**Background**
A maker of surveying instruments wants a battery quadcopter that carries a laser scanner (LiDAR) or other survey payloads over building sites, quarries and farmland. Its customers are survey firms whose crews of one or two drive to each site, fly several sorties and need map-grade positions. It is a premium product: reliability and data quality come before cost, but repairs must be affordable.

**Goals**
- Carry payloads up to 9 kg, with a take-off mass of at most 20 kg.
- Weigh 7.2 kg with the LiDAR and without batteries.
- Hover at 20 kg on 2.7 kW, at no more than 4,000 rpm. Each rotor must reach 98 N for gusts.
- Fly 20 minutes with the LiDAR, landing with a fifth of the charge left.
- Stow by hand, without tools: body and arms within 700 mm square, and within 1.2 m square with propellers on.
- Keep the satellite antenna's base at least 50 mm above the batteries.
- Keep rotor vibration out of the scan.

**Constraints**
- 100 aircraft a year.
- Power comes from two stocked packs, each 22.2 V, 16 Ah, 2 kg and 190 x 76 x 65 mm, with QS8 anti-spark plugs.
- Payloads carry the plug half of a 58 mm bayonet coupling with power and data contacts. The LiDAR weighs 1.7 kg, takes 17 W at 24 V and hangs 170 mm below the coupling's face. It must stand at least 100 mm off the ground.
- Landings at 0.5 m/s load the payload coupling with 580 N at 9 kg.
- Outdoor use, with showers, dust and wet grass.
- The aircraft must broadcast remote identification.

# The design

## What 20 kg asks of each rotor

At 20 kg each rotor lifts 49 N in hover, and the 98 N demanded is twice that. The landing case is 580 N / 9 kg = 64 m/s². On the whole aircraft that gives 20 x 64 / 4 = 320 N on each leg.

The packs in series give 44.4 V and 44.4 x 16 = 710 Wh. Laden hover draws 2,700 / 44.4 = 61 A. Power grows with thrust to the power 1.5, so full thrust draws about 172 A, for seconds only.

## Choices that set the layout

| Choice | Taken | Alternative | Why it loses |
|---|---|---|---|
| Propeller | 610 mm | 457 mm, on a smaller frame | Needs 1.33 times the power, 3.6 kW, and 1.78 times the speed, about 7,100 rpm |
| Stowing | Arms swing round the body | Arms fold down | Arm and pod reach 402 mm from the hinge's stop, which stands 384 mm above ground |
| | | Rigid arms | Frame is about 800 mm square |
| Antenna | On a mast | On the deck | 65 mm packs stand beside and above it |
| Payload | Hung on dampers | Bolted to the belly | Rotor vibration goes straight into the scanner |

The motors stand on a diagonal of about 1,000 mm, which leaves about 90 mm between propeller tips. Each pod is rolled 3° so that its thrust helps the yaw: 49 N x sin 3° x 0.50 m = 1.3 N m, about as much as the propeller's own reaction.

## Turning 49 N into torque

With 80% of 675 W reaching the shaft at 4,000 rpm (419 rad/s), hover needs 1.3 N m. The 170 rpm/V outrunner is rated at 1.6 N m. Full thrust needs twice the torque, 2.6 N m against a 3 N m peak, at about 5,700 rpm. It takes about 1,910 W, above the motor's 1,800 W rating, so it is for bursts. How long the windings can bear it has to be worked out with the motor's maker.

Drive is direct. Two sealed 698 bearings carry the shaft, and the lower one takes the thrust. The bell's top is a fan that draws air through the windings. The speed controller lies in a closed bay below, against a finned cover.

Blades pivot on shoulder bolts. For stowing, both turn outward along the arm, clear of the body and the other arms.

## Holding an arm open

Full thrust gives 98 N x 0.354 m = 34.7 N m at the stop face. The top of the arm root pushes against the corner block and its bottom pulls away. The lock lug therefore sits at the bottom, 37 mm below the top edge, and lug and pivot share 34.7 / 0.037 = 940 N.

A sprung pin drops through the lug into a hardened seat. Folded through 130°, the arm's collar brings an eye under the next corner's pin, so the same pins hold the arms both open and folded.

The 30 x 28 mm carbon tube sees 98 N x 287 mm = 28 N m at the root's mouth, or 44 MPa (I = 9,590 mm⁴).

## Legs, payload and mast

Legs are 16 x 13 mm carbon tubes, splayed 21° onto a square of about 370 mm. On ground without grip, 320 N bends a tube with 320 x 120 mm = 38 N m at the socket, or 170 MPa. A rivet hole near the socket raises that locally. Cam levers release the legs.

Eight silicone dampers carry a 3 mm plate of 7075 and the payload coupling. The plate's stress in the 580 N landing is estimated at 230 MPa, against a yield of 503.

The mast slides onto two T-keys and is held by one thumb screw. Its electrical contacts meet as it slides home.

## Pieces and how they are made

At 100 aircraft a year, milling and printing avoid tooling. Only blades and feet earn moulds.

| Pieces | Material | Process | What it asks of the shape |
|---|---|---|---|
| Floor, deck, corner blocks, pods, hubs, leg sockets | 6061-T6 | Milled, anodised | Pocket corners at cutter radius |
| Arm roots, bell caps | 6061-T6 | Turned, then milled | Round blank |
| Isolator plate | 7075-T6 | Milled, anodised | Spokes that widen to the hub |
| Shafts, pivot and lock pins | 420 stainless | Turned, hardened, ground | Plain diameters |
| Walls, nose, mast, antenna cover, collars | PA12 | Printed | Walls of about 2 mm |
| Blades | PEEK-CF30 | Injection moulded round a bronze bush | Cored root |
| Feet | EPDM | Moulded | Core for the tube |
| Lamp lens | Polycarbonate | Milled, polished | Open-backed cells |
| Rain sheet, gaskets | PET, EPDM | Cut from sheet | Flat |

Tubes, motor kits, bearings, controllers, autopilot, radios, dampers, the coupling and the LiDAR are bought. So is the remote identification beacon.

## Current, signals and rain

Two 150 A sockets in the braced rear wall link the packs in series. A 125 A fuse feeds a distribution board with four arm outputs. The arms have no fuses of their own, because one open fuse would bring a quadcopter down. Separate step-downs feed payload, radio and the autopilot's two inputs.

Each arm carries two power leads and a signal lead. Folding draws 2.27 rad x 12.5 mm = 28 mm of lead round the hinge. A three-turn spiral in the tube has 87 mm to give. Payload power and data leave through a sealed M8 socket in the belly.

The lattice deck has a bonded sheet beneath it and drain grooves to the sides. The side louvres have troughs behind them, and the floor has weep holes.

## Building and opening it

1. Seats, dowels, leg sockets, corner blocks and pillars go on the floor, then the electronics and walls from above.
2. Each finished arm is set in, pinned and locked, and its leads are clamped.
3. The deck closes the bay, lined up by the heads of the pivot pins. Knobs, mast, payload mount, legs and propellers follow.

For service the packs and the mast, whose foot overlaps the deck, come off first; then the knobs and 20 screws free the deck. The arms stay pinned and locked without it.

## Check against the brief

| Target | Verdict |
|---|---|
| 9 kg payload, 20 kg take-off | To be tested; take-off mass is estimated at 19.6 kg |
| 7.2 kg with LiDAR, no packs | Missed: about 8.3 kg |
| 2.7 kW and 4,000 rpm in hover | To be tested; ideal power is 1.62 kW, so 60% overall efficiency is needed |
| 98 N per rotor | To be tested, in bursts |
| 20 minutes with LiDAR | To be tested; 2,700 x (12.3 / 20)^1.5 = 1.3 kW gives 26 minutes on 80% charge |
| 700 mm stowed; 1.2 m with propellers | Met: about 590 mm; about 1.05 m |
| No tools to stow | Met: knobs, cam levers, thumb screw |
| Antenna 50 mm above packs | Met: about 60 mm |
| LiDAR 100 mm off the ground | Met: 127 mm; the 23 mm dampers would have to stretch by 27 mm to use up the rest |
| Packs fit | Met: 80 mm between tabs for 76 mm, and 203 mm behind the mast's foot for 190 mm |
| Payload coupling and supply | Met: 58 mm bayonet; 24 V x 1 A = 24 W for the LiDAR's 17 W |
| Landing at 0.5 m/s | To be tested |
| Vibration | To be tested, once the payload's natural frequency on its dampers is worked out against the rotors' speed |
| Rain, dust and wet grass | To be tested |
| Remote identification | Beacon fitted; to be tested |
| Map-grade positions | RTK receiver fitted; accuracy to be tested |
| 100 a year | Suits milling and printing |
| Cost, affordable repairs | Not costed; aircraft and spare parts must be priced before release |

The weak spots are known. At full thrust the edge of a blade's bore is estimated at about 50 MPa. Glass-filled nylon has a fatigue strength of only 40, and a thicker eye would mould with voids, so the blades are PEEK with 30% carbon fibre, at about 100. The first mouldings must show that it fills the thin tips, and they need a fatigue run. The leg sockets and the rivet holes in the leg tubes need their local stress worked out before release, and then drop tests. With 9 kg aboard, 80% of the charge lasts about 13 minutes. The loss of one rotor ends the flight. Because people work on the sites it surveys, the manual must have crews clear the ground below before take-off and break off if anyone walks in. It must forbid flight over people without a parachute, for which a 9 kg payload leaves only 0.4 kg. The saving named below would raise that to 1.5 kg. The model has no parachute yet, and the buyer must be asked whether to add one, since its mass counts against the 7.2 kg.

The 7.2 kg target is missed by 1.1 kg, which must be saved before release, across the whole aircraft and not only in its milled parts. How thin plates, pods and arm roots can be, and which lighter motors and other bought parts still carry the loads, has to be worked out. The model doesn't have this saving yet.

design.py (build123d, millimetres) builds the pieces and their assembly, and ends with product, the parts list, where each made piece names the folder of its shop programs. Its other words: bodies: what moves as one, the first standing still; joins: how the copies of a body hold; joints: a tree, each at 0 in the pose drawn; stops: copies that meet at the end of a range; springs: their two ends; cables: drawn only; order: each copy with the way it comes from, and how far; show: about six seconds of the product at work; yearly: how many are made in a year; spec: the ratings, loads, sizes and flows of such a product; drives: what moves each axis; tools: tool points with their payload; balances: it walks, flies, swims or balances. Part 1 of 4:

FILE: design.py
"""Survey quadcopter with folding arms, GNSS mast and LiDAR payload. The nose points to -y."""
import functools
import math

from build123d import *


# ---- Layout. A corner's own frame has x outward along its diagonal and y anticlockwise.
CORNERS = (-135, -45, 45, 135)
CORNER_NAMES = ("front left", "front right", "rear right", "rear left")
HANDS = (1, -1, 1, -1)  # 1: the rotor turns anticlockwise, seen from above
PARKED, SWUNG = (75, -75, 72, -75), (2, 0, -2, 0, -1, 5, 1, -5)
DIHEDRAL, POD_ROLL, ARM_LENGTH = 4, 3, 355
FOLD = 130
BELLY_Z, BOTTOM_T, BAY_H, TOP_T = 358, 5, 42, 6
FLOOR_Z = BELLY_Z + BOTTOM_T
CEILING_Z = FLOOR_Z + BAY_H
DECK_Z = CEILING_Z + TOP_T
HINGE_Z = FLOOR_Z + BAY_H / 2
CLEAR = {2: 2.4, 2.5: 2.9, 3: 3.4, 4: 4.5, 6: 6.6}  # clearance holes
PITCH = {2: 0.4, 2.5: 0.45, 3: 0.5, 4: 0.7, 5: 0.8, 6: 1}
RUN_OUT, LEAD_IN, SINK_D, HEAD_BORE, PILOT_29, PILOT_22 = 2, 0.4, 6.8, 6, 2.3, 1.7

# ---- Body plates
BODY_HALF, EAR_X, EAR_HALF, EAR_R = 106, 160, 22.5, 6
STOP_X, PIVOT, LOCK = 147, (153.5, -15), (147, 17)
CORNER_SCREWS = [(x, y) for x in (123, 137) for y in (-14, 14)]
SOCKET_SCREWS = [(x, y) for x in (118.5, 131.5) for y in (-5, 5)]  # M4
DOWELS, DOWEL, DOWEL_DEPTH, DOWEL_SLIP = [(130, -14), (130, 14)], (3, 10), 5.5, 3.05  # pressed into the plate, they set each corner block to its pivot and its lock seat
PILLAR_AT, PILLAR_D, PILLAR_THREAD, PILLAR_SINK = (70, 60), 6, 10, 3
EAR_POCKET_X, EAR_POCKET, EAR_POCKET_DEPTH = 135.5, 17, 4
BAR, POCKET_R = 3, 2.2
LATTICE_X, LATTICE_HALF, LATTICE_PITCH, LATTICE_NODE_X = (15.5, 73), 99, 51, 45
PAD, SIDE_WINDOW_X, SIDE_WINDOW_Y = (13, 14), (76, 92.5), 66
SPINE_WINDOW, STRAP_SLOT, STRAP_X = (17, 93), (6, 76), 99
TAB_X, TAB_Y, TAB_L, TAB_H, TAB_T, TAB_SUNK, TAB_THREAD = (12, 96), 58, 28, 15, 4, 1, 7
TAB_BORE = (4.8, 2.7)  # sinks the tab screws above the rain sheet
# Each pack's two 20 mm non-slip straps lie on the lattice and dip under one bar at each side. They stay in the deck when the pack is changed
STRAP_WAY, STRAP_Y, STRAP_PASSES = (22, 3.5), LATTICE_PITCH / 2, ((5, 19), (89, 100))
DRAIN, DRAIN_X, DRAIN_HALF = (4, 1), (-60, -30, 0, 30, 60), 90  # lead the rain from every window to two cross drains, and off at the sides
WEB_T, RIM, RIBS, RIB_T, BOSS_D, CORNER_SEAT_X = 1.2, 4.5, (20, 62), 2, 8, 114
WEEP_D, WEEP_PITCH, WEEP_CORNER, WEEP_RADIO = 2, 41, 74, (-99, 0)  # one in each pocket of the floor
WALL_SCREW, BRACE_SCREW = (45, -99.5), (RIBS[0], -91)
DAMPER_AT = ((52, 62), (65, 38))
LID_T, LID_PLAY, LID_LAND = 0.5, 0.4, 4  # the rain sheet, bonded under the deck

# ---- Corner block, pivot and lock
BLOCK_X, BLOCK_HALF, BLOCK_WALL, BLOCK_CHEEK, BLOCK_NOSE_R, BLOCK_THREAD = 119, 17.5, 4, 7, 5, 8
CHANNEL_R = 5.2
CABLE_WINDOW, WINDOW_R, CORNER_R = (14, 25), 3.2, 4  # the window passes an XT60 plug
GUIDE_D, GUIDE_BORE, LUG_SLOT_H, LUG_SLOT_FROM = 11, 8.2, 7.3, (140.4, 6)
SMALL_HOLE, GUIDE_VENTS, FLANK_HOLES, FLANK_HOLE_DEPTH = 2, (28, 33), [(143, 22.5), (143, 27.5)], 3
FLANK_POCKET_X, FLANK_POCKET_H, FLANK_POCKET_DEPTH = (128, 140.5), 18, 5
# The block's knuckle stands between the arm's two, and holds the pivot pin upright while the deck is off. Heights count from the hinge's middle.
KNUCKLE_R, KNUCKLE_BORE, KNUCKLE_Z, KNUCKLE_OPENING = 6, 6.1, (-7, 0, 9), -70
HORN_R, HORN_TIP = 10, 1  # the leads bend round this side of the knuckle as the arm folds
LEAD_Y, ARM_LEADS = -2.5, ((4, -4.2), (2, 0), (4, 4.2))  # plus, throttle and minus lie one above the other: diameter, height
GRIP_X, GRIP_H, GRIP_CAP_T, GRIP_SCREWS, GRIP_KEEPER = 129, 30, 4.5, [(137, -10.5), (137, 10.5)], (133, 5.5)  # the lead clamp in the block's channel
GRIP_RIB_X, GRIP_RIB_W, GRIP_SQUEEZE, GRIP_PLAY = (132, 138), 2, 0.85, 0.3
PIVOT_D, PIVOT_PLAY, PIVOT_L, PIVOT_THREAD, PIVOT_WASHER = 6, 0.03, 47.2, 9, (3.2, 9, 0.8)
PIVOT_HEAD = (8, 5.8)  # the deck slips over it
PIN_KEY = (2.5, 2.5, 4)  # a hexagon key holds the pivot pin or the lock pin while its thread is turned: across flats, depth, and depth of the hole before broaching
BUSH_OD, BUSH_L, BUSH_FLANGE, BUSH_T, SEAT_PRESS = 8, 6, 12, 1, 0.025
PIN_D, PIN_TIP_Z, PIN_LIFT, PIN_COLLAR, PIN_STEM_D, PIN_THREAD, PIN_RELIEF, PIN_LEAD = 5.9, 356, 16, (8, 3), 5, (4, 10), (3, 1.6), 1.2
PIN_HOLE, STEM_HOLE = 6, 5.2
SPRING_OD, SPRING_WIRE, SPRING_COILS, SPRING_FREE = 7.8, 0.7, 12, 39
SPRING_Z = PIN_TIP_Z + PIN_LIFT + PIN_COLLAR[1]
KNOB_D, KNOB_H, KNOB_NECK = 18, 17.5, 7.5

# ---- Arm. Its frame has x along the tube, from the stop face.
TUBE_D, TUBE_BORE, GLUE_GAP = 30, 28, 0.2
ROOT_L, ROOT_SOCKET, ROOT_BORE, ROOT_BLANK_R, ROOT_BACK = 68, 45, 28, 31, -8
TUBE_HOLE, ROOT_KEEPER_X, ROOT_KEEPER_SUNK, COLLAR_PEG = 3.1, 29, 0.5, (2.9, 1.5)  # root, collar and pod are keyed to holes in the tube
ROOT_MOUTH_R, ROOT_WAIST, ROOT_FLARE_R = 16.4, (39, 18.8), 12
ROOT_HALF, ROOT_H, ROOT_STEP_X, ROOT_TOP, KNUCKLE_BLEND = 17, 39.8, 19, 22.5, 5.5
LUG_R, LUG_T, LUG_BLEND, NOTCH_R = 6, 5.4, 3, 6.2
KNUCKLE_GAP, KNUCKLE_GAP_Y = (-10, 12), -9
CHEEK_POCKET, CHEEK_POCKET_X, CHEEK_POCKET_DEPTH = (9, 28), 22.5, 0.8
COLLAR_X, COLLAR_T, COLLAR_HALF, COLLAR_SPLIT, COLLAR_GAP, COLLAR_EAR, COLLAR_TOP, COLLAR_SCREW_Y = 185, 9, 23, 7, 0.8, 11, (8, 19), 19
COLLAR_KNEE, COLLAR_HEEL_Y, COLLAR_HOLE, EYE_R, EYE_HOLE, EYE_SINK, EYE_T, EYE_NECK = -11, 3, (2, -22, 10), 6.5, 6.5, 1, 5, 8

# ---- Pod. Its frame stands on the tube's axis, under the motor.
POD_R, POD_HALF, POD_NOSE, POD_TAIL, NOSE_R, NOSE_BLEND, NECK_BLEND = 37, 18.5, 47, -93, 5.5, 8, 25
SEAM_Z, POD_TOP, POD_BOTTOM, BOTTOM_R, SEAM_X, SHOULDER_X, SLIT = -2, 13, -16.5, 5, -42, -44, 0.8
CLAMP_TOP, CLAMP_FLAT, CLAMP_SIDE, BELL_ROOM_R, BROW = 18, 7.5, 5.5, 38, (37.5, 7)
CLAMP_EAR_X, CLAMP_EAR_Y, CLAMP_EAR_TOP, CLAMP_EAR_BOTTOM, CLAMP_EAR_R, CLAMP_FLUTE = -75, 25, 4, -10, 3.1, (3.2, 2.5)
CLAMP_SCREWS = [(x, y) for x in (-89, -79) for y in (-21.5, 21.5)]
COVER_SCREWS = [(x, y) for x in (-38, 35.5) for y in (-14.2, 14.2)]
COVER_SCREW_Z, COVER_THREAD = -9, 6
TUBE_END_X, SEAT_END_R, KEEPER_X = -46, 3, -62
WELL_R, WELL_Z, BAY_R, BAY_TOP, BAY_FLOOR = 34.5, 9, 33, 7, -7
SHAFT_CUP_D, SHAFT_CUP_Z, SHAFT_CUP_FLOOR = 27, 3, 1.2  # a blind cup under the shaft shuts the controller's bay off from the motor
BREATHER_AT, BREATHER_D, MEMBRANE = (-26, 0), 2, (8, 0.2)  # the bay breathes between two fins, through a membrane
LEAD_WAY, PHASE_SLOT, PHASE_X, LAMP_WAY, LAMP_WAY_Z = 14, (5, 15), 25, 6, -6
PHASE_D, PHASE_PITCH = 3.5, 4.5  # 14 AWG
NOSE_POCKET, NOSE_POCKET_X = (7, 20, 6), 41
VENT_ANGLES, VENT_W, VENT_Z, VENT_REACH = (141, 148, 155), 2, 10, 50
FIN_PITCH, FIN_SLOT, FIN_Z, FIN_X, NOTCH_X, NOTCH_Y, NOTCH_Z = 4, 2.5, -8.2, (-30, 26), (-70, -46), 15, -6.5
FLUTE_X, FLUTE_DEPTH = (-42, -38, -34, 30, 34), 1.2  # the fins run out as shallow flutes
SPINE_X, STUD_Y, STUD, STUD_H = -2, 27, (5.4, 9), 2.5
GASKET_R, GASKET_T, GASKET_SEAT, GASKET_PLAY = 35.5, 1, 0.8, 0.1
ESC_D, ESC_T, ESC_SCREW_Y, ESC_BOSS, ESC_THREAD, ESC_SOCKET, ESC_SOCKET_AT = 62, 1.6, 23, 6, 6, (4, 5, 2.5), (28.5, 115)
ESC_Z = SEAM_Z - ESC_T
ESC_BRIDGE, ESC_CAP, ESC_CAP_AT, ESC_CHIP, HEAT_PAD = (40, 34), (8, 5), (-21, 12), (10, 1.5), (1, 0.8)  # the pad free and fitted
LAMP_X, LAMP_STEP_X, LAMP_HALF, LAMP_BACK_HALF, LAMP_Z, LAMP_R, LAMP_PLAY = 39.5, 44.2, 13, 15, -12, 1.6, 0.15
LAMP_BOARD, LAMP_BOARD_T, LAMP_PADS, LENS_HOLLOW, LENS_FLANGE_HALF = (26, 9.6), 1, (1.8, 2.6), (23.2, 7.2, 4.4), 13.9
LENS_CELLS, LENS_RIB = 3, (1.1, 1.4)

# ---- Motor and propeller, in the pod's frame
BELL_R, BELL_Z, BELL_SEAT_Z, BELL_TOP, BELL_ROOF, BELL_HUB_R, BELL_NOSE_R, BELL_EDGE = 36, 15, 39.4, 47.5, 1.5, 15.5, 5.6, 0.4
SPIGOT_L, SPIGOT_BORE_R, SPIGOT_PRESS, VANE_Z = 3.8, 32.5, 0.08, 38  # the cap is pressed into the steel ring, so that heat tightens the fit
VENT_ROWS, VENT_ROW_Z, VENT_ROW_PITCH, VENT_ROW_H, VENT_ROW_R = 3, 40.2, 2.2, 1.2, 35
BELL_VENTS, BELL_VENT_D, BELL_VENT_AT = 16, 13, 37.8
VANES, VANE_T, FAN_R = 8, 2, 32.4
IRON_R, POLES, MAGNET, AIR_GAP = 34, 28, 5.8, 0.5
STATOR_R, STATOR_Z, STATOR_H, STATOR_BORE, YOKE_R, SLOTS, TOOTH, SHOE = 31, 17, 18, 28, 19, 24, 2.4, (1.5, 6.4)
COIL_R, COIL_W, COIL_END = (19.6, 29), 4.8, 2.2
SHAFT_D, SHAFT_PRESS, JOURNAL_PLAY, SHAFT_HEAD, SHAFT_THREAD, SHAFT_SHORT = 8, 0.03, 0.008, (12, 2), 9, 0.3
BEARING_D, BEARING_W, BEARING_PLAY, BEARING_RACES, BEARING_Z = 19, 6, 0.02, (11.5, 12.1), (8, 29)  # 698 ball bearings, stainless, with a rubber seal on each side (2RS)
SPACER = (8.1, 11, BEARING_Z[1] - BEARING_Z[0] - BEARING_W)  # the shaft slides in, and its end screw clamps both inner rings on this
BEARING_SPRING = (15.3, 18.6, 1)  # lifts the upper outer ring with 25 N, so the lower bearing is always loaded the way the thrust acts
CARRIER_PILOT, CARRIER_FLANGE, CARRIER_SHOULDER, CARRIER_BORE, CARRIER_PCD = 24, (41, 5), 31, 15.5, 35  # the flange is bedded in sealant, which also fills its screw holes
END_WASHER = (4.3, 11, 1)
HUB_D, HUB_H, HUB_FOOT, HUB_BAR, HUB_POST, HUB_SCREW_AT, BLADE_X = 32, 9.5, 1, 14, (21, 7), (7, 10), 27
HUB_PLATE_W, HUB_PLATE_T, HUB_PLATE_MIDDLE, HUB_RIB = 18, 2.5, (23, 29), (42, 6, 3.5)
BLADE_EYE_R, BLADE_EYE_T, BLADE_LAND, BLADE_CAMBER, BLADE_DRAFT = 14, 9, 0.9, 0.035, 2
BLADE_WEB_T, BLADE_SEAT_R, BLADE_BOSS_R, BLADE_BOSS_FILLET, BLADE_GATE_FLAT = 5.5, 7, 7.5, 3, 0.4  # the eye is thinner round its boss, so that it moulds without voids
BLADE_ROOT_Z, BLADE_RIM_BEVEL, BLADE_RIM_BLEND = -1.8, (3.5, 1.7), 14  # thrust stretches the underside, so the root lies low and leaves the eye's seat without a step
BLADE_SPINE_W, BLADE_SPINE_H, BLADE_ROOT_ROUND = 15, {9: 3.1, 20: 2.2}, 0.15  # a spine, its height by span, carries the boss out along the root, which is full to its edges
BLADE_POCKET, BLADE_POCKET_AT, BLADE_POCKET_SLOPE, BLADE_POCKET_DRAFT = (30, 7), 10.8, 3, 3  # cores the spine from below, and runs out along the blade
BLADE_CONE, BLADE_DROOP = 3, 16  # the blade climbs from its root and droops again, so that its own pull takes thrust off the root
# A blade bolt's shoulder bears in the hub and in the hub plate, and the blade's eye has a moulded-in bush
BLADE_PIN, BLADE_PIN_HEAD, BLADE_PIN_THREAD, BLADE_PIN_SUNK, BLADE_BUSH = (6, 16), (9, 4), (4, 6), 2.5, (6.05, 9)
SLIP_WASHER, BLADE_SHIM, WAVE_WASHER = (6.2, 11, 1), (6, 12, 0.5), (6.4, 12, 0.5)
# Span from the pivot, leading edge, trailing edge, thickness and blade angle of the 24 x 8 inch propeller.
BLADE_ROWS = [(0, 12, -12, 5.2, 0), (9, 12, -14.5, 5.8, 3), (20, 12, -19, 5.6, 15), (35, 13, -24, 5.6, 24), (63, 16, -31, 4.2, 20), (93, 17, -30, 4, 15.5),
              (123, 16, -27, 3.6, 12.5), (163, 15, -22, 3.1, 10), (213, 12, -17, 2.5, 8), (248, 10, -13, 2, 7), (268, 6, -10.5, 1.6, 6.5), (278, -1, -7, 1.3, 6)]
BLADE_SWING = (-90, 108)  # back and forward, until the blade meets the hub
BLADE_RIM_Z = (BLADE_RIM_BEVEL[1] - BLADE_EYE_T / 2, BLADE_WEB_T - BLADE_EYE_T / 2)
HUB_POST_H = WAVE_WASHER[2] + BLADE_SHIM[2] + BLADE_EYE_T + SLIP_WASHER[2]
BLADE_Z = BELL_TOP + HUB_H + WAVE_WASHER[2] + BLADE_SHIM[2] + BLADE_EYE_T / 2

# ---- Leg. Its frame stands in the socket's mouth, z up along the tube.
LEG_X, LEG_SPLAY, LEG_D, LEG_BORE, LEG_PLAY = 130, 21, 16, 13, 0.05
SOCKET_L, SOCKET_D, SOCKET_DEPTH, SOCKET_HEEL, SOCKET_HEEL_R, GUSSET, SOCKET_THREAD = 30, 21, 22, -18, 5.2, (22, 16), 8.5
JAW_X, JAW_HALF, JAW_H, JAW_BLEND, BOLT_AT, SAW_D, SAW_X, SAW_W = 19.5, 5, 12, 3.1, (15, 6), 50, 26, 1.5
CAM_R, CAM_THROW, CAM_W, CAM_BARREL, CAM_SADDLE, CAM_BOLT = 6, 0.5, 11, 6, (8, 2.5), (4, 26)
LEVER_L, LEVER_T, LEVER_W, LEVER_DROOP, CAM_NUT = 34, 2.5, 17, 14, (10, 7)
RIVET_Z, RIVET_TURNS, RIVET_D, RIVET_HOLE, RIVET_HEAD, RIVET_BULB = -4, (135, -45, 135, -45), 3.2, 3.3, (6.7, 1.3), 4.6  # marks the leg as pushed home
FOOT_D, FOOT_L, FOOT_R, FOOT_SOLE, FOOT_GRIP, FOOT_GROOVES, FOOT_GROOVE = 22, 38, 8, 7, 0.6, (13, 31), (1.6, 0.7)
FOOT_Z = SOCKET_L - FOOT_R - (BELLY_Z - FOOT_R - (FOOT_D / 2 - FOOT_R) * math.sin(math.radians(LEG_SPLAY))) / math.cos(math.radians(LEG_SPLAY))

# ---- Walls, nose and mast. The walls stand on the floor of the bay.
WALL_Y, WALL_T, WALL_HALF, WALL_BOSS = -104, 2, 76.8, (7, 10)
SEAL_W, SEAL_T, SEAL_FITTED = 6, 3, 2  # foam tape on each wall's flange, mitred to the corner blocks
WALL_H = BAY_H - LID_T - SEAL_FITTED
WALL_RIB, WALL_RIB_Z, SHELF = (4, 2), 3, (8, 11.5)
LOUVRES, LOUVRE, LOUVRE_PITCH, BAFFLE = 9, (2.5, 20), 8, (3, 1.2, 2)  # the baffle's gap, thickness and overlap
QS8_X, QS8_Z, QS8_BODY, QS8_FLANGE, QS8_SCREW, QS8_PIN = 26, 22.5, (35, 16, 20), (50, 22, 2.5), 21, 8  # QS8 panel socket
QS8_CUP, QS8_BOSS = (7, 5), (6, 8)
FUSE_BLADE, FUSE_BODY, FUSE_HOLE, FUSE_PITCH = (41, 12, 0.8), (16, 12, 8), 5.3, 30  # MIDI fuse
LUG_BARREL, LUG_PALM, LUG_REACH, LUG_BORE = (7, 8), (10, 2), 17, 4.6
CHEEK_X, CHEEK_Y, CHEEK_Z = 71, -108, (2.5, 34, WALL_H)
SNOUT_Y, SNOUT_HALF, SNOUT_ROOT, SNOUT_R, SNOUT_ROOM, SNOUT_BROW, FLANK_SCREW = -118, 23, 34, 4, (-110, 25), (-114, 34), (28, 12.5)
SEAT_HALF, SEAT_Y = 23, -129
KEY_X, KEY_Y, KEY_NECK, KEY_HEAD, KEY_PLAY, MAST_SLIDE = 14, (-122, -112), (4, 2.3), (8, 2), 0.3, 11  # T-keys under the mast
SHOE_BLOCK, SHOE_Y, PLUG_WAY = (16, 7, 3), -111.5, (10, 5.5)  # the mast's contacts meet as it slides home; each lead's way passes its plug
CAMERA_Z, CAMERA_SCREW, CAMERA_PLATE, CAMERA_BODY, LENS_D, LENS_GLASS, BEZEL, CAMERA_SINK = 22, (15, 13.5), (34, 32, 2), (19, 12), 14, (10, 6, 1.5), (19, 1, 5), (4.2, 3)
SENSOR_X, SENSOR_W, SENSOR_Y, SENSOR_Z, SENSOR_SCREW, SENSOR_FRAME = 52, 25, (-116, -110.5), (4, 19.5, 30), 8, (1, 2, 1.5)
MAST_Y, MAST_FOOT, MAST_FOOT_H, MAST_FOOT_R, MAST_STEM, MAST_BLEND, MAST_H = -113, (44, 32), 9.5, 5, (10.5, 14), 6.5, 106
THUMB_Y, THUMB_HEAD, THUMB_L, INSERT_D, INSERT_L = -124, (9, 5.5), 12, 4, 6
TABLE, TABLE_R, TABLE_T, TABLE_SCREW = 48, 7, 7.5, 18
DOME_SKIRT, DOME_NECK, DOME_D, DOME_H, DOME_R, DOME_WALL = 7, 14, 34.5, 80, 6, 1.5
GNSS_BOARD, GNSS_T, GNSS_CAN, HELIX = 43, 1.6, (24, 6), (27.5, 59)

# ---- Avionics
AUTOPILOT, AUTOPILOT_Y, AUTOPILOT_FLANGE, MOUNT_AT = (70, 52, 24), -41, (90, 5), (40, 21)
PORT, PORT_PITCH = (9, 4.5, 4), 12  # keyed sockets
POWER_BOARD, POWER_BOARD_Y, POWER_BOARD_T, BOARD_HOLE, STANDOFF = (126, 78), 47, 2, 3.2, (5.5, 8)
ARM_SOCKETS = [(-53, 21.5, 180), (53, 21.5, 180), (50.5, 40, -90), (-50.5, 40, 90)]  # each arm's lying XT60: its pins, and its turn from facing aft
XT60_PITCH, XT60_REACH, XT60_Z = 7.2, 15.5, 4
TERMINAL, TERMINAL_X, TERMINAL_Y, TERMINAL_WASHER = (13, 9), 27, 17, (5.1, 9.2, 1.2)
TERMINAL_PIN, TERMINAL_PITCH, TERMINAL_HOLE = (1.4, 3.2), 2.54, 1.6
PAYLOAD_PLUG, RADIO_PLUG, PILOT_PLUGS = (44, 53), (-44, 53), [(-50, 78), (50, 78)]
RADIO, RADIO_X, RADIO_FLANGE, COAX_Z = (28, 31, 14), 82, (48, 5), 9.5
RADIO_PAD = (26, 30)  # the data radio gives its 6 W through a heat pad to a thick field of the floor
AERIAL, AERIAL_STUD, AERIAL_AT = (9, 34), (6, 8), ((88, 45), (33, 90))  # they hang under the belly, in sight of the pilot

# ---- Payload mount and LiDAR
DAMPER_D, DAMPER_WAIST, DAMPER_H, DAMPER_THREAD, DAMPER_END = 16, 12, 23, 5, 3
ISOLATOR_T, ISOLATOR_EAR, ISOLATOR_WAIST, ISOLATOR_BAR, ISOLATOR_HUB, ISOLATOR_LEAD = 3, 18, (56, 56), 9, 60, 26
ISOLATOR_SPOKE = (48, 10)  # a spoke's width at the plate's middle and at its dampers
ISOLATOR_Z = BELLY_Z - DAMPER_H - ISOLATOR_T
MOUNT_D, MOUNT_Z, MOUNT_SPIGOT, MOUNT_FACE_Z, MOUNT_SCREW, MOUNT_GROOVE = 56, 312, 49, 298, 16, (47, 305, 308)
MOUNT_PORTS, CONTACTS, CAP_H, CAP_WALL, CAP_EDGE = ((-112, 11), (-73, 8), (-38, 9), (-150, 8)), (30, 10, 5), 11, 1.5, 1
MOUNT_PORT_DEPTH, MOUNT_PORT_Z, MOUNT_JACK = 4, (315, 321), (7, 4, 3)
# The payload's power and data leave the bay by an M8 socket in the belly, behind the isolator
M8_AT, M8_HOLE, M8_FLANGE, M8_TAIL, M8_NUT, M8_THREAD = (0, 90.5), 10.2, (13, 3), (10, 10), (12, 2.5), (8, 6.5)
M8_PLUG, M8_DROP, M8_TURN, M8_LEAD = (10, 7, 24), 15, -60, 4.5  # the angled plug's body, boot and length
RELIEF_NECK, RELIEF_LIP = 7, 1.5  # the lead's strain relief lies in a square notch of the mount cap
RELIEF_Z = RELIEF_NECK / 2
RING_D, RING_Z, RING_HEM, RING_FLUTES, RING_TURN, RING_BUTTON = 58, 290.5, (53, 285.5), 60, 60, (5.5, 4, 306)
PLUG_D, PLUG_Z, BAYONET_Z, BAYONET_ANGLE = 43, 277, 291, 50
LIDAR_Z, LIDAR_NECK, LIDAR_SADDLE, LIDAR_RING, LIDAR_RING_Y = 188, (42, 253), (50, 36), 56, (-18, 8)
NECK_COLLAR = (47, 9)
NECK_BORE, NECK_TOP, JUMPER_R, JUMPER_SOCKET = 26, 290, 9, (6, 8, 5)  # two coiled jumpers in the hollow neck take power and data to the LiDAR
LIDAR_EARS, LIDAR_EAR_R = [(59, 2), (32, 43), (32, -43)], 6.5
LIDAR_SINK, LIDAR_FINS, LIDAR_IMU, LIDAR_BOX, LIDAR_BOX_Y, LIDAR_BOX_Z = 44, 36, (58, 28, 19), 94, (-115, -35), (158, 207)
LIDAR_PANEL, LIDAR_PANEL_Z, LIDAR_PANEL_RIM, LIDAR_LID, LIDAR_LID_SCREW = (76, 30), 185, 4, (60, 56), (36, 24)
LIDAR_HEAD, LIDAR_BROW_SCREW, MAP_SCREW_X = (5, 2), (21, 231), 39
LIDAR_BROW_W, LIDAR_BROW_Z, LIDAR_VENT_X, LIDAR_VENT_Y, LIDAR_VENT_D = 30, (230, 239, 242), (33, 36, 39), (-94, -90, -68, -64), 1.8
DRUM_D, DRUM_BASE_D, DRUM_Y = 100, 103, (36, 82, 88)
MAP_CAMERA_Y, MAP_PLATE, MAP_LENS = -82, (87, 36, 13), [(65, 137), (63, 132), (55, 127)]
WIFI_FOOT, WIFI_KNEE, WIFI_TOP, WIFI_D = (38, -8, 214), (60, -8, 235), 301, (9, 7)
LIDAR_PLUG_AT, LIDAR_PLUG, LIDAR_BOOT, PLUG_GROOVES = (48, 22, 182), (9, 28), (8, 6.5, 19), (15, 18, 21, 24)
LATCH_AT, LATCH, XT60_AT, SMA_AT = (-35, 0, 274), (5, 1.6, 20), (23, -6, 245), (-40, -10, 226)

CUT = Mode.SUBTRACT
FRONT, SIDE = Plane.XZ, Plane.YZ  # FRONT counts its depth toward -y
LEVEL = Plane(Rot(0, DIHEDRAL, 0))  # the hinge's level plane, in the arm's frame
BELLY = Plane(Pos(0, 0, SOCKET_L) * Rot(0, LEG_SPLAY, 0))  # the bottom plate's underside, in the leg's frame


# ---------------------------------------------------------------- Sketches and features that pieces share
def turned(x, y, angle):
    return tuple(Vector(x, y).rotate(Axis.Z, angle))[:2]


def round_corners(spots):
    return [turned(x, y, a) for a in CORNERS for x, y in spots]


def quartet(x, y, at=(0, 0)):
    return [(at[0] + i * x, at[1] + j * y) for i in (-1, 1) for j in (-1, 1)]


def circle_of(r, count, start=0):
    return [turned(r, 0, start + 360 * k / count) for k in range(count)]


def discs(d, at=((0, 0),)):
    with BuildSketch() as s:
        with Locations(*at):
            Circle(d / 2)
    return s.sketch


def oblongs(w, h, r=0, at=((0, 0),), angle=0):
    """Rectangles with corner radius r; slots where r is half the width."""
    with BuildSketch() as s:
        with Locations(*at):
            if 2 * r >= min(w, h):
                SlotOverall(max(w, h), min(w, h), rotation=angle + 90 * (h > w))
            elif r:
                RectangleRounded(w, h, r, rotation=angle)
            else:
                Rectangle(w, h, rotation=angle)
    return s.sketch


def between(x0, x1, y0, y1, r=0):
    return oblongs(abs(x1 - x0), abs(y1 - y0), r, [((x0 + x1) / 2, (y0 + y1) / 2)])


def outline(points, r=0):
    """A polygon. r rounds all corners; a third number in a point rounds that one."""
    if sum(p[0] * q[1] - q[0] * p[1] for p, q in zip(points, [*points[1:], points[0]])) < 0:
        points = points[::-1]
    with BuildSketch() as s:
        Polygon(*[p[:2] for p in points], align=None)
        for p in points:
            if radius := p[2] if len(p) > 2 else r:
                fillet(s.vertices().sort_by_distance((*p[:2], 0))[0], radius)
    return s.sketch


def both_sides(points):
    """Half an outline, closed by its mirror image in the second axis."""
    return [*points, *[(-p[0], *p[1:]) for p in points[::-1]]]


def bar(a, b, w):
    step = Vector(*b) - Vector(*a)
    return oblongs(step.length + w, w, w / 2, [tuple(Vector(*a) + step / 2)], math.degrees(math.atan2(step.Y, step.X)))


def hexagon(flats):
    with BuildSketch() as s:
        RegularPolygon(flats / 2, 6, major_radius=False)
    return s.sketch


def pocketed(sketch, r):
    """The fields of a sketch as a cutter of radius r leaves them."""
    fields = []
    for face in sketch.faces():
        try:
            core = face.outer_wire().offset_2d(-r)
            fields.append(Face(core.offset_2d(r)))
        except (RuntimeError, ValueError):
            pass  # too small to take the cutter
    return Sketch(fields)


def blend(builder, spots, r):
    for spot in spots:
        fillet(builder.vertices().sort_by_distance((*spot, 0))[0], r)


def layer(sketch, z0, z1, mode=Mode.ADD, plane=Plane.XY):
    """Extrudes a sketch between two heights over a plane."""
    extrude((plane.offset(z0) * sketch).faces(), amount=z1 - z0, dir=plane.z_dir, mode=mode)


def rod(d, z0, z1, at=((0, 0),), plane=Plane.XY):
    layer(discs(d, at), z0, z1, plane=plane)


def drill(d, z0, z1, at=((0, 0),), plane=Plane.XY):
    layer(discs(d, at), z0, z1, CUT, plane)


def tap(d, z, depth, at=((0, 0),), plane=Plane.XY):
    """A blind thread from height z, downward if depth is negative, and the core hole beyond it."""
    drill(d, z, z + depth, at, plane)
    drill(d - PITCH[d], z, z + depth + math.copysign(RUN_OUT, depth), at, plane)


def spun(points, mode=Mode.ADD):
    """Revolves a half section of (radius, z) about z."""
    revolve((FRONT * outline(points)).faces(), Axis.Z, mode=mode)


def lead_in(d, z, way, at=((0, 0),), plane=Plane.XY, size=LEAD_IN):
    """Chamfers the mouth of a hole that goes up (1) or down (-1) from height z."""
    with Locations(*[plane.location * Pos(x, y, z) * Rot(90 - 90 * way, 0, 0) for x, y in at]):
        Cone(d / 2 + size, d / 2 - size, 2 * size, align=(Align.CENTER, Align.CENTER, Align.MIN), mode=CUT)


def rim_at(builder, z, axis=Axis.Z):
    """The outer edges of the flat face at that height."""
    faces = [f for f in builder.faces().filter_by(axis) if abs(f.center().dot(axis.direction) - z) < 0.001]
    return max(faces, key=lambda f: f.area).outer_wire().edges()


def bearing_ring(bore, d):
    with BuildPart() as p:
        add(sleeve(bore, d, BEARING_W))
        chamfer(p.edges().filter_by(GeomType.CIRCLE), 0.3)
    return p.part


def sleeve(bore, d, length):
    with BuildPart() as p:
        rod(d, 0, length)
        drill(bore, 0, length)
    return p.part


# ---------------------------------------------------------------- Body
PILLARS = quartet(*PILLAR_AT)
TABS = [spot for x in TAB_X for spot in quartet(x, TAB_Y)]
DAMPERS = [spot for at in DAMPER_AT for spot in quartet(*at)]
WALL_SCREWS = [(-WALL_SCREW[0], WALL_SCREW[1]), WALL_SCREW]
ALL_WALL_SCREWS = [turned(*spot, a) for a in (0, 90, 180, 270) for spot in WALL_SCREWS]
BRACE_SCREWS = [(-BRACE_SCREW[0], BRACE_SCREW[1]), BRACE_SCREW]
REAR_SCREWS = [turned(*spot, 180) for spot in BRACE_SCREWS]
AUTOPILOT_SCREWS = quartet(*MOUNT_AT, (0, AUTOPILOT_Y))
BOARD_SCREWS = quartet(*MOUNT_AT, (0, -AUTOPILOT_Y))
RADIO_SCREWS = quartet(RADIO_X, RIBS[0])
AERIALS = [(way * x, y) for way in (-1, 1) for x, y in AERIAL_AT]
WEEPS = [WEEP_RADIO, *quartet(WEEP_CORNER, WEEP_CORNER), *[(i * WEEP_PITCH, j * WEEP_PITCH) for i in range(-2, 3) for j in range(-2, 3) if abs(i) + abs(j) < 4 and (i, j) != (-2, 0)]]
STRAP_POCKETS = [(x1 - x0, spot) for x0, x1 in STRAP_PASSES for spot in quartet((x0 + x1) / 2, STRAP_Y)]


def plate_outline():
    neck = BODY_HALF * math.sqrt(2) - EAR_HALF
    return outline(round_corners([(neck, -EAR_HALF), (EAR_X, -EAR_HALF), (EAR_X, EAR_HALF), (neck, EAR_HALF)]), EAR_R)


def corner_seats(x, half):
    return oblongs(2 * (EAR_X - x), 2 * half, 0, [Rot(0, 0, a) * Pos(EAR_X, 0) for a in CORNERS])


def lattice():
    """The windows of the battery deck."""
    (x0, x1), half_pitch = LATTICE_X, LATTICE_PITCH / 2
    with BuildSketch() as side:
        add(between(x0, x1, -LATTICE_HALF, LATTICE_HALF))
        nodes = [(LATTICE_NODE_X, k * half_pitch) for k in (-3, -1, 1, 3)]
        for x, y in nodes:
            for edge in (x0 + BAR / 2, x1 - BAR / 2):
                for way in (-1, 1):
                    if edge > x or abs(y + way * half_pitch) < LATTICE_HALF:
                        add(bar((x, y), (edge, y + way * half_pitch), BAR), mode=CUT)
        for way in (-1, 1):
            add(bar((x0, 3 * way * half_pitch), (LATTICE_NODE_X, 3 * way * half_pitch), BAR), mode=CUT)
            add(oblongs(*PAD, 0, [(PILLAR_AT[0], way * PILLAR_AT[1])]), mode=CUT)
            add(between(*SIDE_WINDOW_X, way * BAR / 2, way * SIDE_WINDOW_Y))
        add(corner_seats(BLOCK_X - LID_LAND, EAR_HALF), mode=CUT)
    half = pocketed(side.sketch, POCKET_R)
    with BuildSketch() as s:
        add(half)
        mirror(half, Plane.YZ)
        add(oblongs(SPINE_WINDOW[0], STRAP_SLOT[1], POCKET_R))
        for way in (-1, 1):
            add(between(-SPINE_WINDOW[0] / 2, SPINE_WINDOW[0] / 2, way * (STRAP_SLOT[1] / 2 + BAR), way * SPINE_WINDOW[1], POCKET_R))
        add(oblongs(*STRAP_SLOT, STRAP_SLOT[0] / 2, [(-STRAP_X, 0), (STRAP_X, 0)]))
    return s.sketch


def make_top_plate():
    with BuildPart() as p:
        layer(plate_outline(), 0, TOP_T)
        layer(lattice(), 0, TOP_T, CUT)
        for length, spot in STRAP_POCKETS:
            layer(oblongs(length, STRAP_WAY[0], WINDOW_R, [spot]), 0, STRAP_WAY[1], CUT)
        layer(oblongs(DRAIN[0], 2 * DRAIN_HALF + DRAIN[0], DRAIN[0], [(x, 0) for x in DRAIN_X]), 0, DRAIN[1], CUT)
        layer(oblongs(3 * BODY_HALF, DRAIN[0], 0, [(0, -STRAP_Y), (0, STRAP_Y)]), 0, DRAIN[1], CUT)
        layer(oblongs(EAR_POCKET, EAR_POCKET, POCKET_R, [Rot(0, 0, a) * Pos(EAR_POCKET_X, 0) for a in CORNERS]), TOP_T - EAR_POCKET_DEPTH, TOP_T, CUT)
        layer(oblongs(TAB_T + 0.2, TAB_L + TAB_T, TAB_T, TABS), TOP_T - TAB_SUNK, TOP_T, CUT)
        drill(CLEAR[2.5], 0, TOP_T, TABS)
        drill(TAB_BORE[0], 0, TAB_BORE[1], TABS)
        with Locations(*[(x, y, TOP_T) for x, y in round_corners(CORNER_SCREWS)]):
            CounterSinkHole(CLEAR[3] / 2, SINK_D / 2, counter_sink_angle=90)
        with Locations(*[(x, y, TOP_T) for x, y in PILLARS]):
            CounterBoreHole(CLEAR[3] / 2, HEAD_BORE / 2, PILLAR_SINK)
        for d, spot in ((PIVOT_HEAD[0], PIVOT), (STEM_HOLE, LOCK)):
            drill(d, 0, TOP_T, round_corners([spot]))
            lead_in(d, 0, 1, round_corners([spot]))
    return p.part


def make_bottom_plate():
    screws = PILLARS + ALL_WALL_SCREWS + REAR_SCREWS + AUTOPILOT_SCREWS + BOARD_SCREWS + RADIO_SCREWS
    with BuildSketch() as fields:
        Rectangle(2 * (BODY_HALF - RIM), 2 * (BODY_HALF - RIM))
        for angle in (0, 90):
            add(oblongs(2 * BODY_HALF, RIB_T, 0, [turned(0, way * rib, angle) for rib in RIBS for way in (-1, 1)], angle), mode=CUT)
        add(corner_seats(CORNER_SEAT_X, 2 * EAR_HALF), mode=CUT)
        add(discs(BOSS_D, DAMPERS + screws), mode=CUT)
    under_radio, *others = pocketed(fields.sketch, POCKET_R).faces().sort_by_distance((-RADIO_X, 0, 0))
    with BuildPart() as p:
        layer(plate_outline(), 0, BOTTOM_T)
        layer(Sketch(others), WEB_T, BOTTOM_T, CUT)
        layer(under_radio, BOTTOM_T - HEAT_PAD[1], BOTTOM_T, CUT)
        drill(CLEAR[3], 0, BOTTOM_T, round_corners(CORNER_SCREWS) + screws)
        drill(CLEAR[4], 0, BOTTOM_T, round_corners(SOCKET_SCREWS))
        drill(DOWEL[0], 0, BOTTOM_T, round_corners(DOWELS))
        drill(CLEAR[AERIAL_STUD[0]], 0, BOTTOM_T, AERIALS)
        drill(WEEP_D, 0, BOTTOM_T, WEEPS)
        drill(3, 0, BOTTOM_T, DAMPERS)
        drill(PIVOT_D, 0, BOTTOM_T, round_corners([PIVOT]))
        drill(BUSH_OD, 0, BOTTOM_T, round_corners([LOCK]))
        drill(M8_HOLE, 0, BOTTOM_T, [M8_AT])
        lead_in(PIVOT_D, BOTTOM_T, -1, round_corners([PIVOT]))
        lead_in(BUSH_OD, BOTTOM_T, -1, round_corners([LOCK]))
    return p.part


HORN_Y, CHANNEL_HALF, CHANNEL_END = PIVOT[1] + HORN_R, BLOCK_HALF - BLOCK_CHEEK, STOP_X - BLOCK_WALL


def knuckle_plan(opened):
    """The block's knuckle, round the pivot pin or open on one side of it."""
    px, py = PIVOT
    with BuildSketch() as s:
        add(discs(2 * HORN_R, [PIVOT]) & between(px, px + HORN_R, py - KNUCKLE_R, HORN_Y))
        add(between(STOP_X - 2 * BLOCK_NOSE_R, px, -BLOCK_HALF, HORN_Y))
        if opened:
            dx, dy = turned(2 * HORN_R, 0, KNUCKLE_OPENING)
            add(bar(PIVOT, (px + dx, py + dy), 2 * KNUCKLE_R), mode=CUT)
        else:
            add(discs(2 * KNUCKLE_R, [PIVOT]))
            blend(s, [(px - KNUCKLE_R, -BLOCK_HALF)], CHANNEL_R)
        blend(s, [(px + HORN_R - 2, py - KNUCKLE_R)], HORN_TIP)
    return s.sketch


def make_corner_block():
    middle = BAY_H / 2
    low, step, high = (middle + z for z in KNUCKLE_Z)
    with BuildSketch() as plan:
        add(outline([(BLOCK_X, -BLOCK_HALF), (STOP_X, -BLOCK_HALF, BLOCK_NOSE_R), (STOP_X, BLOCK_HALF), (BLOCK_X, BLOCK_HALF)]))
        add(discs(GUIDE_D, [LOCK]))
        blend(plan, [(LOCK[0] - GUIDE_D / 2, BLOCK_HALF)], CHANNEL_R)
    with BuildPart() as p:
        layer(plan.sketch, 0, BAY_H)
        layer(knuckle_plan(opened=True), low, step)
        layer(knuckle_plan(opened=False), step, high)
        drill(KNUCKLE_BORE, step, high, [PIVOT])
        lead_in(KNUCKLE_BORE, high, -1, [PIVOT])
        layer(between(BLOCK_X - 2 * CHANNEL_R, CHANNEL_END, -CHANNEL_HALF, CHANNEL_HALF, CHANNEL_R), 0, BAY_H, CUT)
        layer(oblongs(*CABLE_WINDOW, WINDOW_R, [(HORN_Y + CABLE_WINDOW[0] / 2, middle)]), CHANNEL_END - CHANNEL_R, STOP_X, CUT, SIDE)
        for way in (-1, 1):
            layer(between(*FLANK_POCKET_X, middle - FLANK_POCKET_H / 2, middle + FLANK_POCKET_H / 2, WINDOW_R), way * (BLOCK_HALF - FLANK_POCKET_DEPTH), way * EAR_HALF, CUT, FRONT)
        drill(CLEAR[3], -BLOCK_HALF, 0, [(GRIP_KEEPER[0], middle + GRIP_KEEPER[1])], FRONT)
        drill(SMALL_HOLE, BLOCK_HALF - FLANK_HOLE_DEPTH, EAR_HALF, FLANK_HOLES, FRONT)
        layer(between(LUG_SLOT_FROM[0], EAR_X, LUG_SLOT_FROM[1], 2 * EAR_HALF, CORNER_R), 0, LUG_SLOT_H, CUT)  # takes the arm's lug, or the folded neighbour's eye
        drill(GUIDE_BORE, 0, BAY_H, [LOCK])
        lead_in(GUIDE_BORE, BAY_H, -1, [LOCK])
        drill(SMALL_HOLE, LOCK[0], EAR_X, [(LOCK[1], z) for z in GUIDE_VENTS], SIDE)
        drill(DOWEL_SLIP, 0, DOWEL_DEPTH + RUN_OUT, DOWELS)
        lead_in(DOWEL_SLIP, 0, 1, DOWELS)
        tap(3, 0, BLOCK_THREAD, CORNER_SCREWS)
        tap(3, BAY_H, -BLOCK_THREAD, CORNER_SCREWS)
    return p.part


def lead_grooves():
    """Each of the arm's leads has a groove, and two ribs in it bite into the insulation."""
    ends = [GRIP_X, *[x + way * GRIP_RIB_W / 2 for x in GRIP_RIB_X for way in (-1, 1)], CHANNEL_END]
    for d, z in ARM_LEADS:
        drill(GRIP_SQUEEZE * d, GRIP_X, CHANNEL_END, [(LEAD_Y, z)], SIDE)
        for x0, x1 in zip(ends[::2], ends[1::2]):
            drill(d + GRIP_PLAY, x0, x1, [(LEAD_Y, z)], SIDE)

def make_lead_clamp():
    """It bears on the back of the block's wall, above and below the window, against the leads' pull."""
    with BuildPart() as p:
        layer(outline([(GRIP_X, LEAD_Y), (CHANNEL_END, LEAD_Y), (CHANNEL_END, CHANNEL_HALF, CHANNEL_R + GRIP_PLAY), (GRIP_X, CHANNEL_HALF)]), -GRIP_H / 2, GRIP_H / 2)
        lead_grooves()
        drill(PILOT_29, 2 - CHANNEL_HALF, -LEAD_Y, GRIP_SCREWS, FRONT)
        drill(PILOT_29, -CHANNEL_HALF, -1.5, [GRIP_KEEPER], FRONT)
    return p.part


def make_lead_clamp_cap():
    back, end = LEAD_Y - GRIP_CAP_T, CHANNEL_END - GRIP_PLAY
    with BuildPart() as p:
        layer(outline([(GRIP_X, back), (end, back, 1.5), (end, LEAD_Y), (GRIP_X, LEAD_Y)]), -GRIP_H / 2, GRIP_H / 2)
        lead_grooves()
        drill(CLEAR[3], -LEAD_Y, -back, GRIP_SCREWS, FRONT)
    return p.part


def make_pillar():
    with BuildPart() as p:
        rod(PILLAR_D, 0, BAY_H)
        tap(3, 0, PILLAR_THREAD)
        tap(3, BAY_H, -PILLAR_THREAD)
    return p.part


def make_rain_sheet():
    with BuildPart() as p:
        layer(oblongs(2 * BODY_HALF, 2 * BODY_HALF), 0, LID_T)
        layer(corner_seats(BLOCK_X - LID_PLAY, BLOCK_HALF + LID_PLAY), 0, LID_T, CUT)
        drill(PILLAR_D + 2 * LID_PLAY, 0, LID_T, PILLARS)
    return p.part


def make_battery_tab():
    with BuildPart() as p:
        layer(outline(both_sides([(TAB_L / 2, 0), (TAB_L / 2, TAB_H + TAB_SUNK, 2)])), 0, TAB_T)
        tap(2.5, 0, -TAB_THREAD, [(0, TAB_T / 2)], FRONT)
    return p.part


def wall_top():
    return outline(both_sides([(WALL_HALF, WALL_Y), (WALL_HALF, WALL_Y + WALL_T), (WALL_HALF + WALL_T - SEAL_W, WALL_Y + SEAL_W)]))


def wall_panel():
    """A wall with its two screw bosses, and the flange that carries the foam tape."""
    layer(between(-WALL_HALF, WALL_HALF, WALL_Y, WALL_Y + WALL_T), 0, WALL_H)
    layer(wall_top(), WALL_H - WALL_T, WALL_H)
    layer(oblongs(WALL_BOSS[0], WALL_BOSS[0], 1, WALL_SCREWS), 0, WALL_BOSS[1])


def make_side_wall():
    inner, (gap, thick, lap) = WALL_Y + WALL_T, BAFFLE
    half, low, high = LOUVRES * LOUVRE_PITCH / 2, (WALL_H - LOUVRE[1]) / 2, (WALL_H + LOUVRE[1]) / 2
    with BuildPart() as p:
        wall_panel()
        layer(between(-WALL_SCREW[0], WALL_SCREW[0], inner, inner + WALL_RIB[0]), WALL_RIB_Z, WALL_RIB_Z + WALL_RIB[1])
        # A trough stands behind the louvres. Air passes over it, and spray runs back out.
        layer(between(-half - thick, half + thick, inner, inner + gap + thick), low - thick, high + lap)
        layer(between(-half, half, inner, inner + gap), low, high + lap, CUT)
        layer(oblongs(*LOUVRE, 0.5, [((k - (LOUVRES - 1) / 2) * LOUVRE_PITCH, WALL_H / 2) for k in range(LOUVRES)]), -inner, -WALL_Y, CUT, FRONT)
        drill(PILOT_29, 0, WALL_BOSS[1] - 1, WALL_SCREWS)
    return p.part


def make_wall_seal():
    with BuildPart() as p:
        layer(wall_top(), -SEAL_T, 0)
    return p.part


QS8_SOCKETS = [(-QS8_X, QS8_Z), (QS8_X, QS8_Z)]
QS8_SCREWS = [(x + side * QS8_SCREW, z) for x, z in QS8_SOCKETS for side in (-1, 1)]


def make_rear_wall():
    back, reach, shelf_top = WALL_Y + SHELF[0], QS8_X + QS8_SCREW, SHELF[1] + WALL_T
    with BuildPart() as p:
        wall_panel()
        # Ribs, a shelf and two braces take the push and pull of the battery plugs to the floor.
        layer(oblongs(WALL_T, SHELF[0], 0, [(x, (WALL_Y + back) / 2) for x, _ in QS8_SCREWS]), 0, WALL_H)
        layer(between(-reach, reach, WALL_Y, back), SHELF[1], shelf_top)
        for x, y in BRACE_SCREWS:
            layer(between(x - WALL_T, x + WALL_T, WALL_Y, y), 0, shelf_top)
        layer(oblongs(WALL_BOSS[0], WALL_BOSS[0], 1, BRACE_SCREWS), 0, WALL_BOSS[1])
        rod(QS8_BOSS[0], -WALL_Y - QS8_BOSS[1], -WALL_Y, QS8_SCREWS, FRONT)
        layer(oblongs(QS8_BODY[0] + 0.6, QS8_BODY[1] + 0.6, 2, QS8_SOCKETS), -back, -WALL_Y, CUT, FRONT)
        drill(PILOT_29, -back, -WALL_Y, QS8_SCREWS, FRONT)
        drill(PILOT_29, 0, WALL_BOSS[1] - 1, WALL_SCREWS + BRACE_SCREWS)
    return p.part


CAMERA_SCREWS = quartet(*CAMERA_SCREW, (0, CAMERA_Z))
SENSOR_MID_Z = (SENSOR_Z[0] + SENSOR_Z[2]) / 2
SENSOR_SCREWS = [(way * SENSOR_X + side * SENSOR_SCREW, SENSOR_MID_Z) for way in (-1, 1) for side in (-1, 1)]


def mast_keys(y0, y1, z, play=0, mode=Mode.ADD):
    (neck, low), (head, thick) = KEY_NECK, KEY_HEAD
    for x in (-KEY_X, KEY_X):
        layer(between(x - neck / 2 - play, x + neck / 2 + play, y0, y1), z, z + low, mode)
        layer(between(x - head / 2 - play, x + head / 2 + play, y0, y1), z + low - play, z + low + thick + play, mode)


def arch(half, top, r, x=0):
    """The front of a range sensor, or of the frame round it."""
    return Pos(x, 0) * outline(both_sides([(half, SENSOR_Z[0]), (half, top, r)]))


def make_nose():
    seat_top, seat_back, (brow_y, brow_z), (gap, wide, proud) = BAY_H + TOP_T, -BODY_HALF - 0.3, SNOUT_BROW, SENSOR_FRAME
    flank_screws, flank_seat = quartet(*FLANK_SCREW, (0, CAMERA_Z - 2)), -SNOUT_ROOM[0]
    with BuildPart() as p:
        wall_panel()
        layer(outline([(WALL_Y, CHEEK_Z[0]), (CHEEK_Y, CHEEK_Z[0]), (CHEEK_Y, CHEEK_Z[1], 2), (WALL_Y, CHEEK_Z[2])]), -CHEEK_X, CHEEK_X, plane=SIDE)
        layer(outline(both_sides([(SNOUT_ROOT + 2, WALL_Y), (SNOUT_ROOT + 2, CHEEK_Y), (SNOUT_ROOT, CHEEK_Y, SNOUT_R), (SNOUT_HALF, SNOUT_Y, SNOUT_R)])), 0, WALL_H)
        layer(between(-SEAT_HALF, SEAT_HALF, brow_y, seat_back), WALL_H, BAY_H)
        layer(outline([(SNOUT_Y, brow_z), (brow_y, BAY_H), (SNOUT_Y, BAY_H)]), -SNOUT_ROOT, SNOUT_ROOT, CUT, SIDE)
        for way in (-1, 1):
            layer(outline([(way * SEAT_HALF, BAY_H), (way * (SNOUT_ROOT + 2), brow_z + 1), (way * (SNOUT_ROOT + 2), BAY_H)]), -seat_back, -SNOUT_Y, CUT, FRONT)
            inner, outer = (arch(SENSOR_W / 2 + grow, SENSOR_Z[2] + grow, 3 + grow, way * SENSOR_X) for grow in (gap, gap + wide))
            layer(outer - inner, -WALL_Y, proud - CHEEK_Y, plane=FRONT)
        # The seat overhangs the snout, so that two fingers can pinch the thumb screw under it.
        layer(outline(both_sides([(SEAT_HALF, seat_back), (SEAT_HALF, SEAT_Y, MAST_FOOT_R)])), BAY_H, seat_top)
        layer(between(-SNOUT_ROOM[1], SNOUT_ROOM[1], SNOUT_ROOM[0], WALL_Y + SEAL_W), WALL_T, WALL_H - 1, CUT)
        layer(oblongs(SHOE_BLOCK[0] + 0.4, SHOE_BLOCK[1] + 0.4, 0, [(0, SHOE_Y)]), seat_top - SHOE_BLOCK[2], seat_top, CUT)
        layer(oblongs(*PLUG_WAY, 1, [(0, SHOE_Y + 1)]), CAMERA_Z + BEZEL[0] / 2, seat_top, CUT)
        # The mast is set on two T-keys and pushed aft, its thumb screw into an open slot.
        mast_keys(*KEY_Y, seat_top)
        layer(bar((0, THUMB_Y), (0, SEAT_Y - CLEAR[3]), CLEAR[3]), BAY_H, seat_top, CUT)
        drill(LENS_D + 0.6, -SNOUT_ROOM[0], -SNOUT_Y, [(0, CAMERA_Z)], FRONT)
        layer(discs(BEZEL[0], [(0, CAMERA_Z)]) + between(-BEZEL[2] / 2, BEZEL[2] / 2, CAMERA_Z, BAY_H - WALL_T), -SNOUT_Y - BEZEL[1], -SNOUT_Y, CUT, FRONT)
        drill(CLEAR[2], -SNOUT_ROOM[0], -SNOUT_Y, CAMERA_SCREWS, FRONT)
        drill(CAMERA_SINK[0], -SNOUT_Y - CAMERA_SINK[1], -SNOUT_Y, CAMERA_SCREWS, FRONT)
        drill(CAMERA_SINK[0], flank_seat, -SNOUT_Y, flank_screws, FRONT)  # sunk screw heads in the snout's flanks
        rod(CAMERA_SINK[0] - 1.6, flank_seat, flank_seat + 1.2, flank_screws, FRONT)
        drill(CLEAR[2], -WALL_Y - WALL_T, -CHEEK_Y, SENSOR_SCREWS, FRONT)
        layer(oblongs(*PLUG_WAY, 1, [(-SENSOR_X, SENSOR_MID_Z), (SENSOR_X, SENSOR_MID_Z)]), -WALL_Y - WALL_T, -CHEEK_Y, CUT, FRONT)
        drill(PILOT_29, 0, WALL_BOSS[1] - 1, WALL_SCREWS)
    return p.part


def make_pilot_camera():
    face, front, centre = -SNOUT_ROOM[0], 0.5 - SNOUT_Y, [(0, CAMERA_Z)]
    with BuildPart() as p:
        layer(oblongs(*CAMERA_PLATE[:2], 2, centre), face - CAMERA_PLATE[2], face, plane=FRONT)
        layer(between(-PLUG_WAY[0] / 2, PLUG_WAY[0] / 2, CAMERA_Z + CAMERA_BODY[0] / 2, BAY_H), face - CAMERA_PLATE[2], face, CUT, FRONT)  # passes the mast's lead
        layer(oblongs(CAMERA_BODY[0], CAMERA_BODY[0], 2, centre), face - CAMERA_BODY[1], face, plane=FRONT)
        rod(LENS_D, face, front, centre, FRONT)
        drill(LENS_GLASS[0], front - LENS_GLASS[2], front, centre, FRONT)
        with Locations((0, LENS_GLASS[1] / 2 + 0.3 - front, CAMERA_Z)):
            Sphere(LENS_GLASS[1] / 2)
        drill(2, face - CAMERA_PLATE[2], face, CAMERA_SCREWS, FRONT)
    return p.part


def make_range_sensor():
    with BuildPart() as p:
        layer(outline([(CHEEK_Y, SENSOR_Z[0]), (SENSOR_Y[0], SENSOR_Z[0]), (SENSOR_Y[0], SENSOR_Z[1]), (SENSOR_Y[1], SENSOR_Z[2]), (CHEEK_Y, SENSOR_Z[2])]), -SENSOR_W / 2, SENSOR_W / 2, plane=SIDE)
        layer(arch(SENSOR_W / 2, SENSOR_Z[2], 3), -CHEEK_Y, -SENSOR_Y[0], Mode.INTERSECT, FRONT)
        drill(2, -CHEEK_Y, 5 - CHEEK_Y, [(-SENSOR_SCREW, SENSOR_MID_Z), (SENSOR_SCREW, SENSOR_MID_Z)], FRONT)
    return p.part


TABLE_Z = MAST_H + TABLE_T
TABLE_SCREWS = quartet(TABLE_SCREW, TABLE_SCREW)


def make_mast():
    x, y = MAST_FOOT[0] / 2, MAST_FOOT[1] / 2
    with BuildPart() as p:
        layer(outline(both_sides([(x - MAST_FOOT_R, -y), (x, MAST_FOOT_R - y), (x, y - MAST_FOOT_R), (x - MAST_FOOT_R, y)]), 3), 0, MAST_FOOT_H)
        fillet(rim_at(p, MAST_FOOT_H), 2)
        layer(oblongs(TABLE, TABLE, TABLE_R), MAST_H, TABLE_Z)
        fillet(rim_at(p, MAST_H), 2)
        layer(oblongs(*MAST_STEM, 4), MAST_FOOT_H, MAST_H)
        fillet([e for e in p.edges() if abs(e.center().Z - MAST_FOOT_H) < 0.001 and abs(e.center().X) < MAST_STEM[0] and abs(e.center().Y) < MAST_STEM[1] / 2 + 1], MAST_BLEND)
        front, back = (y - MAST_Y for y in KEY_Y)
        mast_keys(front - KEY_PLAY, back + MAST_SLIDE, 0, KEY_PLAY, CUT)
        entry = [(way * KEY_X, (front + back) / 2 + MAST_SLIDE) for way in (-1, 1)]
        layer(oblongs(KEY_HEAD[0] + 2 * KEY_PLAY, back - front + 2 * KEY_PLAY, 0, entry), 0, KEY_NECK[1] + KEY_HEAD[1] + KEY_PLAY, CUT)
        layer(oblongs(SHOE_BLOCK[0] + 0.4, SHOE_BLOCK[1] + 0.4, 0, [(0, SHOE_Y - MAST_Y)]), 0, SHOE_BLOCK[2], CUT)
        layer(oblongs(*PLUG_WAY[::-1], 1), 0, TABLE_Z, CUT)
        layer(oblongs(GNSS_CAN[0] + 4, GNSS_CAN[0] + 4, 3), TABLE_Z - 4, TABLE_Z, CUT)
        drill(INSERT_D, 0, INSERT_L + 1, [(0, THUMB_Y - MAST_Y)])
        drill(CLEAR[2], MAST_H, TABLE_Z, TABLE_SCREWS)
        drill(5, MAST_H, TABLE_Z - 3, TABLE_SCREWS)
    return p.part


def make_mast_shoe():
    """Either half of the mast's contacts. Their faces meet on z = 0."""
    with BuildPart() as p:
        layer(oblongs(*SHOE_BLOCK[:2]), 0, SHOE_BLOCK[2])
        chamfer(rim_at(p, 0), LEAD_IN)
    return p.part


def make_antenna_cover():
    with BuildPart() as p:
        layer(oblongs(TABLE, TABLE, TABLE_R), 0, DOME_SKIRT + 1.5)
        fillet(rim_at(p, DOME_SKIRT + 1.5), 3)
        flare = TABLE / 2 - 3.2
        spun([(0, DOME_SKIRT), (flare, DOME_SKIRT), (flare, DOME_SKIRT + 1.5), (DOME_D / 2, DOME_NECK, 6), (DOME_D / 2, DOME_H, DOME_R), (0, DOME_H)])
        spun([(0, 0), (DOME_D / 2 - DOME_WALL, 0), (DOME_D / 2 - DOME_WALL, DOME_H - DOME_WALL, DOME_R - DOME_WALL), (0, DOME_H - DOME_WALL)], CUT)
        layer(oblongs(GNSS_BOARD + 0.6, GNSS_BOARD + 0.6, TABLE_R - 2), 0, GNSS_T, CUT)
        layer(oblongs(GNSS_CAN[0] + 4, GNSS_CAN[0] + 4, 3), 0, DOME_SKIRT, CUT)
        drill(PILOT_22, 0, DOME_SKIRT, TABLE_SCREWS)
    return p.part


def make_gnss_receiver():
    with BuildPart() as p:
        layer(oblongs(GNSS_BOARD, GNSS_BOARD, TABLE_R - 2), 0, GNSS_T)
        layer(oblongs(GNSS_CAN[0], GNSS_CAN[0], 1), GNSS_T, GNSS_CAN[1])
        rod(8, GNSS_CAN[1], DOME_NECK)  # SMA
        rod(HELIX[0], DOME_NECK, DOME_NECK + HELIX[1])
        fillet(rim_at(p, DOME_NECK + HELIX[1]), 2)
        drill(CLEAR[2], 0, GNSS_T, TABLE_SCREWS)
    return p.part
